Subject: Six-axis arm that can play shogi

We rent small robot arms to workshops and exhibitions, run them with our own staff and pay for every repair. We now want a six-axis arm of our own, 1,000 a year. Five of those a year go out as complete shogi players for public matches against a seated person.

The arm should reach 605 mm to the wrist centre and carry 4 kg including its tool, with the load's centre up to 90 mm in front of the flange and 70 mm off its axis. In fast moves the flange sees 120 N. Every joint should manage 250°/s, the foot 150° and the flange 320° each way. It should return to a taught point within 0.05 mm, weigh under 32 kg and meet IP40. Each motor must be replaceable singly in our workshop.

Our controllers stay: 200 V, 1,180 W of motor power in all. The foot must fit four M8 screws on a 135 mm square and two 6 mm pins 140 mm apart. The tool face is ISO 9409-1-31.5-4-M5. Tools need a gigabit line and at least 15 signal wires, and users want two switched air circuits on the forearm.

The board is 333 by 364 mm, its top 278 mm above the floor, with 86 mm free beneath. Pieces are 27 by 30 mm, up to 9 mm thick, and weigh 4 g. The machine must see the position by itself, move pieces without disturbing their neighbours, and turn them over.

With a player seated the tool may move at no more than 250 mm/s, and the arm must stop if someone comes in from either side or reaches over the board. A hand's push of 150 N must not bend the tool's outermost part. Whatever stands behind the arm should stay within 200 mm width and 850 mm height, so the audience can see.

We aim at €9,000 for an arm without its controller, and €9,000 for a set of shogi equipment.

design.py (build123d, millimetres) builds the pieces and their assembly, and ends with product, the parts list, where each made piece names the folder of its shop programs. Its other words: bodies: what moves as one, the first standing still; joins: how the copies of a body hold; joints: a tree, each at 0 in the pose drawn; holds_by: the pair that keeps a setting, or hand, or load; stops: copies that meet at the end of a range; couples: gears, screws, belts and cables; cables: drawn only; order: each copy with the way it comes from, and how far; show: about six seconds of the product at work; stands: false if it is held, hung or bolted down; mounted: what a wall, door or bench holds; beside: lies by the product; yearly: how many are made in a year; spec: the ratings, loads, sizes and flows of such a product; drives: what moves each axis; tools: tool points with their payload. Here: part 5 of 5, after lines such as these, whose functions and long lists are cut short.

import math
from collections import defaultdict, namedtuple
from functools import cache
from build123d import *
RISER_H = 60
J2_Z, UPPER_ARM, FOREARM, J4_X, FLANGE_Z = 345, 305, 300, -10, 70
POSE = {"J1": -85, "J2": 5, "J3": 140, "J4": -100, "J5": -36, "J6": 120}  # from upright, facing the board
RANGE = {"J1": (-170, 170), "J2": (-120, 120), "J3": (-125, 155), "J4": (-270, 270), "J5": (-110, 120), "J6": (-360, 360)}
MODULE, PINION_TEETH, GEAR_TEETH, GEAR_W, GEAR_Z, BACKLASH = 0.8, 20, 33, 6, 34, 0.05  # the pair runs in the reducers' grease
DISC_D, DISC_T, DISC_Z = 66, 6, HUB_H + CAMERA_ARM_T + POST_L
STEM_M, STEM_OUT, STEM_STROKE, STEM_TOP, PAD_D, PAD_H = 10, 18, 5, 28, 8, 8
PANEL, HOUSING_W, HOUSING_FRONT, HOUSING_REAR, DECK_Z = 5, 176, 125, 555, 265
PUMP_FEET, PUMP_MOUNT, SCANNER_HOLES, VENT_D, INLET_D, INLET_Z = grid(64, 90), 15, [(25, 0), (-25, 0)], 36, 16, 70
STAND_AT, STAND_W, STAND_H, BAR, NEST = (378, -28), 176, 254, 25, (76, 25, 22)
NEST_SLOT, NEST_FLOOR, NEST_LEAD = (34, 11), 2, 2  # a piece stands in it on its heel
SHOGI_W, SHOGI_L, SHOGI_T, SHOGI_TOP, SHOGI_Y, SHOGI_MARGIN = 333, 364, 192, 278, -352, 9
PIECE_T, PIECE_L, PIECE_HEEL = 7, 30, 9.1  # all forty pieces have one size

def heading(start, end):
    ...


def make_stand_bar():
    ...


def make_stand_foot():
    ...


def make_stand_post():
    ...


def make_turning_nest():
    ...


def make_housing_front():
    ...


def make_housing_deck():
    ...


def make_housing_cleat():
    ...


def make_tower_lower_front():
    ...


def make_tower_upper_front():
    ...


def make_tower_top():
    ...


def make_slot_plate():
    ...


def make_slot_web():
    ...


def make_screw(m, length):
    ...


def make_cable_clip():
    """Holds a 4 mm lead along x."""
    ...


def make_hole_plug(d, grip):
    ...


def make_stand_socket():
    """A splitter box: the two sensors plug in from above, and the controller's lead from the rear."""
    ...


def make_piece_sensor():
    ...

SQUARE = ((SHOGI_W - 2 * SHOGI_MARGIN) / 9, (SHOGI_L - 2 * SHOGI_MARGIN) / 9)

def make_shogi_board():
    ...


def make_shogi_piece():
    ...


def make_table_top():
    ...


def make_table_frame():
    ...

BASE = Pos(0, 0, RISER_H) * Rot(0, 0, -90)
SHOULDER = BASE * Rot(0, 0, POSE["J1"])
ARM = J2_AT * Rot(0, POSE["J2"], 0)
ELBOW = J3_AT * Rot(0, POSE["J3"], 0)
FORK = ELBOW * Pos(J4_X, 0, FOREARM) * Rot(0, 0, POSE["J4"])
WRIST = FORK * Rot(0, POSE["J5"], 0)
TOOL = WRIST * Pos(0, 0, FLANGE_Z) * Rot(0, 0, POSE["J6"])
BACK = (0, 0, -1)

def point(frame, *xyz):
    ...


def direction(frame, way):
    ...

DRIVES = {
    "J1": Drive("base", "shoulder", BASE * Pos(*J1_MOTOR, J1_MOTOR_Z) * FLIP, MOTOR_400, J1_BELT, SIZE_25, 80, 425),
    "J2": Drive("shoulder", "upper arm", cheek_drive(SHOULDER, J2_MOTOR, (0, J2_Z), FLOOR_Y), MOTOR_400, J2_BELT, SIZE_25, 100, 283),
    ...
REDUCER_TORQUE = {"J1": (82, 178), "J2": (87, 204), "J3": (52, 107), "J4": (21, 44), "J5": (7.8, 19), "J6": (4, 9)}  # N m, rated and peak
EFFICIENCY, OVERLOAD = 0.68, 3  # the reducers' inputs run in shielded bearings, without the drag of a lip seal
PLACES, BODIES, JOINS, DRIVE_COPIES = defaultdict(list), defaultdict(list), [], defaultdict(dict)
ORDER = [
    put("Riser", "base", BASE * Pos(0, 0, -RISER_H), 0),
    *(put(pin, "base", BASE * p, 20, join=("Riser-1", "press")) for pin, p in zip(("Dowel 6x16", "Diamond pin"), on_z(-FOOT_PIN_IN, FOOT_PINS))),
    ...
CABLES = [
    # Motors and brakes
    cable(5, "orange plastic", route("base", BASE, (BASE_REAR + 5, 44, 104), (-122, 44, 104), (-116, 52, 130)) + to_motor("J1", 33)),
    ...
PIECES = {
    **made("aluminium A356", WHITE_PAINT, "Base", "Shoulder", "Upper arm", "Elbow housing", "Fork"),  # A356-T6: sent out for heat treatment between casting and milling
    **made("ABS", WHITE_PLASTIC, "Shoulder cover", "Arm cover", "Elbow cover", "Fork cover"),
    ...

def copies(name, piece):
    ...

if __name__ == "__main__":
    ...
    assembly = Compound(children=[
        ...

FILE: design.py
        *copies("Housing deck", make_housing_deck()),  # Housing deck
        *copies("Tower lower front", make_tower_lower_front()),  # Tower lower front
        *copies("Slot plate", make_slot_plate()),  # Slot plate
        *copies("Slot web", make_slot_web()),  # Slot web
        *copies("Tower upper front", make_tower_upper_front()),  # Tower upper front
        *copies("Tower top", make_tower_top()),  # Tower top
        *copies("Housing front", make_housing_front()),  # Housing front
        *copies("Vent plug", make_hole_plug(VENT_D, PANEL)),  # Vent plug
        *copies("Housing cleat", make_housing_cleat()),  # Housing cleat
        *copies("Stand bar", make_stand_bar()),  # Stand bar
        *copies("Stand foot", make_stand_foot()),  # Stand foot

        *copies("Stand post", make_stand_post()),  # Stand post
        *copies("Turning nest", make_turning_nest()),  # Turning nest
        *copies("Piece sensor", make_piece_sensor()),  # Piece sensor
        *copies("Stand socket", make_stand_socket()),  # Stand socket
        *copies("Screw M3x20", make_screw(3, 20)),  # Screw M3x20
        *copies("Cable clip", make_cable_clip()),  # Cable clip
        *copies("Table frame", make_table_frame()),  # Table frame
        *copies("Table top", make_table_top()),  # Table top
        *copies("Shogi board", make_shogi_board()),  # Shogi board
        *copies("Shogi piece", make_shogi_piece()),  # Shogi piece
    ])

AXES = {"J1": (SHOULDER, (0, 0, 1)), "J2": (ARM, (0, 1, 0)), "J3": (ELBOW, (0, 1, 0)), "J4": (FORK, (0, 0, 1)), "J5": (WRIST, (0, 1, 0)), "J6": (TOOL, (0, 0, 1))}
PAD_REACH = FLANGE_Z + DISC_Z + DISC_T + STEM_OUT + PAD_H


def hinge(name, on, moves, frame, axis, **more):
    return {"name": name, "type": "hinge", "on": on, "moves": moves, "at": point(frame, 0, 0, 0), "axis": direction(frame, axis), **more}


def drive_joints(joint):
    drive = DRIVES[joint]
    return [
        hinge(joint, drive.on, drive.moves, *AXES[joint], range=[end - POSE[joint] for end in RANGE[joint]]),
        hinge(f"{joint} input", drive.on, f"{joint} input", *AXES[joint]),
        hinge(f"{joint} rotor", drive.on, f"{joint} rotor", drive.frame, BACK if joint == "J1" else (0, 0, 1)),
    ]


def drive_couples(joint):
    drive, parts = DRIVES[joint], DRIVE_COPIES[joint]
    turning, ratio = ("housing", drive.ratio + 1) if joint in ("J2", "J3", "J5") else ("output", -drive.ratio)
    stage = {"between": [parts[0], parts[1]], "belt": f"{joint} belt-1"} if drive.belt else {"between": ["J6 pinion-1", "J6 gear-1"], "ratio": -GEAR_TEETH / PINION_TEETH}
    return [
        {"follows": f"{joint} input", "drive": joint, "ratio": ratio, "between": [f"{joint} wave generator-1", f"{joint} reducer {turning}-1"], "unit": True},
        {"follows": f"{joint} rotor", "drive": f"{joint} input", **stage},
    ]


def drive_rating(joint):
    """What motor and gearing give, or what the reducer bears if that is less."""
    drive = DRIVES[joint]
    stage = drive.belt.driven / drive.belt.driver if drive.belt else GEAR_TEETH / PINION_TEETH
    torque = drive.motor.torque * stage * drive.ratio * EFFICIENCY
    rated, peak = (round(min(pair), 1) for pair in zip(REDUCER_TORQUE[joint], (torque, OVERLOAD * torque)))
    return {"joint": joint, "by": DRIVE_COPIES[joint]["motor"], "rated": rated, "peak": peak, "speed": drive.speed, "brake": True}


def aim(at, way, camera, seconds, squeeze=0):
    """A move that brings the pad's face to a point, looking that way, with the camera on that side of it and the stem pushed in so far."""
    x, y, z = Vector(at) - Vector(way) * (PAD_REACH - squeeze)
    out, up = math.hypot(x, y), z - RISER_H - J2_Z
    forearm, span = math.hypot(FOREARM, J4_X), math.hypot(out, up)
    j1 = math.degrees(math.atan2(x, -y))
    j2 = math.degrees(math.atan2(out, up) - math.acos((UPPER_ARM**2 + span**2 - forearm**2) / (2 * UPPER_ARM * span)))
    j3 = math.degrees(math.acos((span**2 - UPPER_ARM**2 - forearm**2) / (2 * UPPER_ARM * forearm)) - math.atan2(J4_X, FOREARM))
    elbow = BASE * Rot(0, 0, j1) * Rot(0, j2 + j3, 0)
    look = direction(elbow.inverse(), way)
    j4, j5 = heading((0, 0), look), math.degrees(math.acos(look[2]))
    j6 = heading(direction((elbow * Rot(0, 0, j4) * Rot(0, j5, 0)).inverse(), camera), (0, 0))
    return {"move": {**{joint: round(angle - POSE[joint], 2) for joint, angle in zip(POSE, (j1, j2, j3, j4, j5, j6))}, "pad": squeeze}, "seconds": seconds}


def over(spot, camera, lift, seconds, squeeze=0):
    """Holds the pad upright over a piece on the board, with the camera to that side."""
    return aim((*spot, SHOGI_TOP + PIECE_T + 0.6 + lift), BACK, (camera, 0, 0), seconds, squeeze)


def at_nest(way, lift, seconds, back=0):
    """Holds the pad level, so that the piece's heel lies in the middle of the nest's slot, or so far back from there."""
    return aim((STAND_AT[0], STAND_AT[1] - way * (PIECE_HEEL / 2 + back), STAND_H + NEST_FLOOR + PIECE_L / 2 + 0.7 + lift), (0, way, 0), (1, 0, 0), seconds)


PAWN_FROM, PAWN_TO = ((2 * SQUARE[0], SHOGI_Y + rank * SQUARE[1]) for rank in (2, 1))

product = {
    "name": "Shogi-playing six-axis robot arm",
    "yearly": 1000,  # the arm's number; tool, housing and stand are made only a few times
    "pieces": PIECES,
    "bodies": dict(BODIES),
    "joins": JOINS,
    "joints": [
        *(entry for joint in DRIVES for entry in drive_joints(joint)),
        {"name": "pad", "type": "slide", "on": "flange", "moves": "pad", "at": point(TOOL, 0, 0, DISC_Z), "axis": direction(TOOL, BACK), "range": [0, STEM_STROKE],
         "holds_by": ["Sprung stem body-1", "Sprung stem plunger-1"]},
    ],
    "stops": [{"joint": "pad", "at": at, "between": ["Sprung stem plunger-1", "Sprung stem body-1"]} for at in (0, STEM_STROKE)],
    "couples": [entry for joint in DRIVES for entry in drive_couples(joint)],
    "drives": [drive_rating(joint) for joint in DRIVES],
    "tools": [{"on": "Tool flange-1", "at": point(TOOL, 0, 0, 0), "payload_kg": 4}],
    # Supply. The controller's cabinet is left out: its cables end at the main socket, the housing socket and the stand socket.
    #   200 V three-phase, from six amplifiers: J1 and J2 2.6 A (8 A peak), J3 1.5 A (4.5), J4 0.9 A (2.7), J5 0.6 A (1.8), J6 0.4 A (1.2); 18 power contacts.
    #     One orange lead a motor holds three phases, earth and the brake's pair: six 600 V cores, 0.5 mm2 and 1.4 across to J1 to J3, 0.14 mm2 and 0.9 across to the rest.
    #   24 V 2 A, from the controller's six brake outputs: 0.3 A for each of J1 to J3, 0.2 A for the rest; 6 signal contacts, and their returns, three and three, on the last 2 power contacts.
    #   5 V 1 A, from the controller through the battery board to the six encoders; 5 signal contacts. They share one violet, screened bus of three 0.14 mm2 pairs:
    #     5 V, data, and the 3.6 V battery, which feeds only their turn counters (0.36 mA, 17 months).
    #   24 V 2 A, from the controller's I/O: valves 0.04 A (grey lead, 5 signal contacts); pump and vacuum switch 0.5 A and two scanners of 0.25 A (housing socket); two piece sensors (stand socket).
    #   48 V 0.15 A, over the gigabit lead (four screened pairs): camera, which feeds the ring light. The signal lead beside it has 17 cores 0.55 across: six serve the camera, the rest are spare.
    #     Both leads cross J6 in the slip ring, on 26 rings of 60 V 1 A: the four pairs, their screen and the 17 cores.
    #   Stop: the controller's stop button, the attendant's enabling switch and each scanner's two outputs open its contactors; the motors lose power and all six brakes close.
    #     The tower's scanner watches both sides, the other the player's edge of the board. With a player seated, the controller holds the tool to a safe 250 mm/s.
    #   Earth: from the main socket's frame to a stud of its own on the rear panel, and in each motor lead to its link.
    #   Air: one 4 mm tube to the valves, whose outlets lie under the elbow's oval plate; one from the pump to the pad.
    "cables": CABLES,
    "order": ORDER,
    "show": [
        over(PAWN_FROM, -1, 50, 0.9),
        over(PAWN_FROM, -1, 0, 0.4, squeeze=2),
        over(PAWN_FROM, -1, 90, 0.3),
        over(STAND_AT, 1, 110, 0.8),
        at_nest(1, 70, 0.6),
        at_nest(1, 0, 0.3),
        at_nest(1, 70, 0.3, back=10),
        over(STAND_AT, 1, 110, 0.6),
        at_nest(-1, 70, 0.6, back=10),
        at_nest(-1, 0, 0.3, back=10),
        at_nest(-1, 0, 0.2, back=-3),  # pushes the piece to the far wall, and takes hold
        at_nest(-1, 0, 0.1),
        at_nest(-1, 70, 0.3),
        over(STAND_AT, 1, 110, 0.6),
        over(PAWN_TO, 1, 50, 0.6),
        over(PAWN_TO, 1, 0, 0.4, squeeze=2),
        over(PAWN_TO, 1, 50, 0.3),
        {"move": {joint: 0 for joint in POSE}, "seconds": 0.9},
    ],
    "stands": False,
    "mounted": ["Riser-1", "Stand foot-1", "Housing foot-1", "Housing foot-2", "Scanner bracket-1"],  # each on its floor anchors
    "beside": ["Shogi board-1", "Table frame-1", "Table top-1"],  # they stand free on the floor
    "spec": {
        "grams": 28000 + 900 + 4100 + 4900 + 1400 + 700,  # tool, riser, pump housing, stand and the player's scanner are estimates
        "volts": 200,
        "watts": 1180,
        "ip": 40,
        "loads": [{"on": "Tool flange-1", "newtons": 120}, {"on": "Light bracket-1", "newtons": 150}],  # the payload at 3 g; a hand's push
        "flows": [{"of": "air", "bar": 0.6, "in": point(WRIST, 0, 0, PAD_REACH - 3), "out": point(TOOL, 0, 0, DISC_Z + DISC_T - STEM_TOP + 1), "bore": 1.5}],
        "mates": [["Tool flange-1", "PCD 31.5"], ["Base-1", "holes 135"]],
    },
}
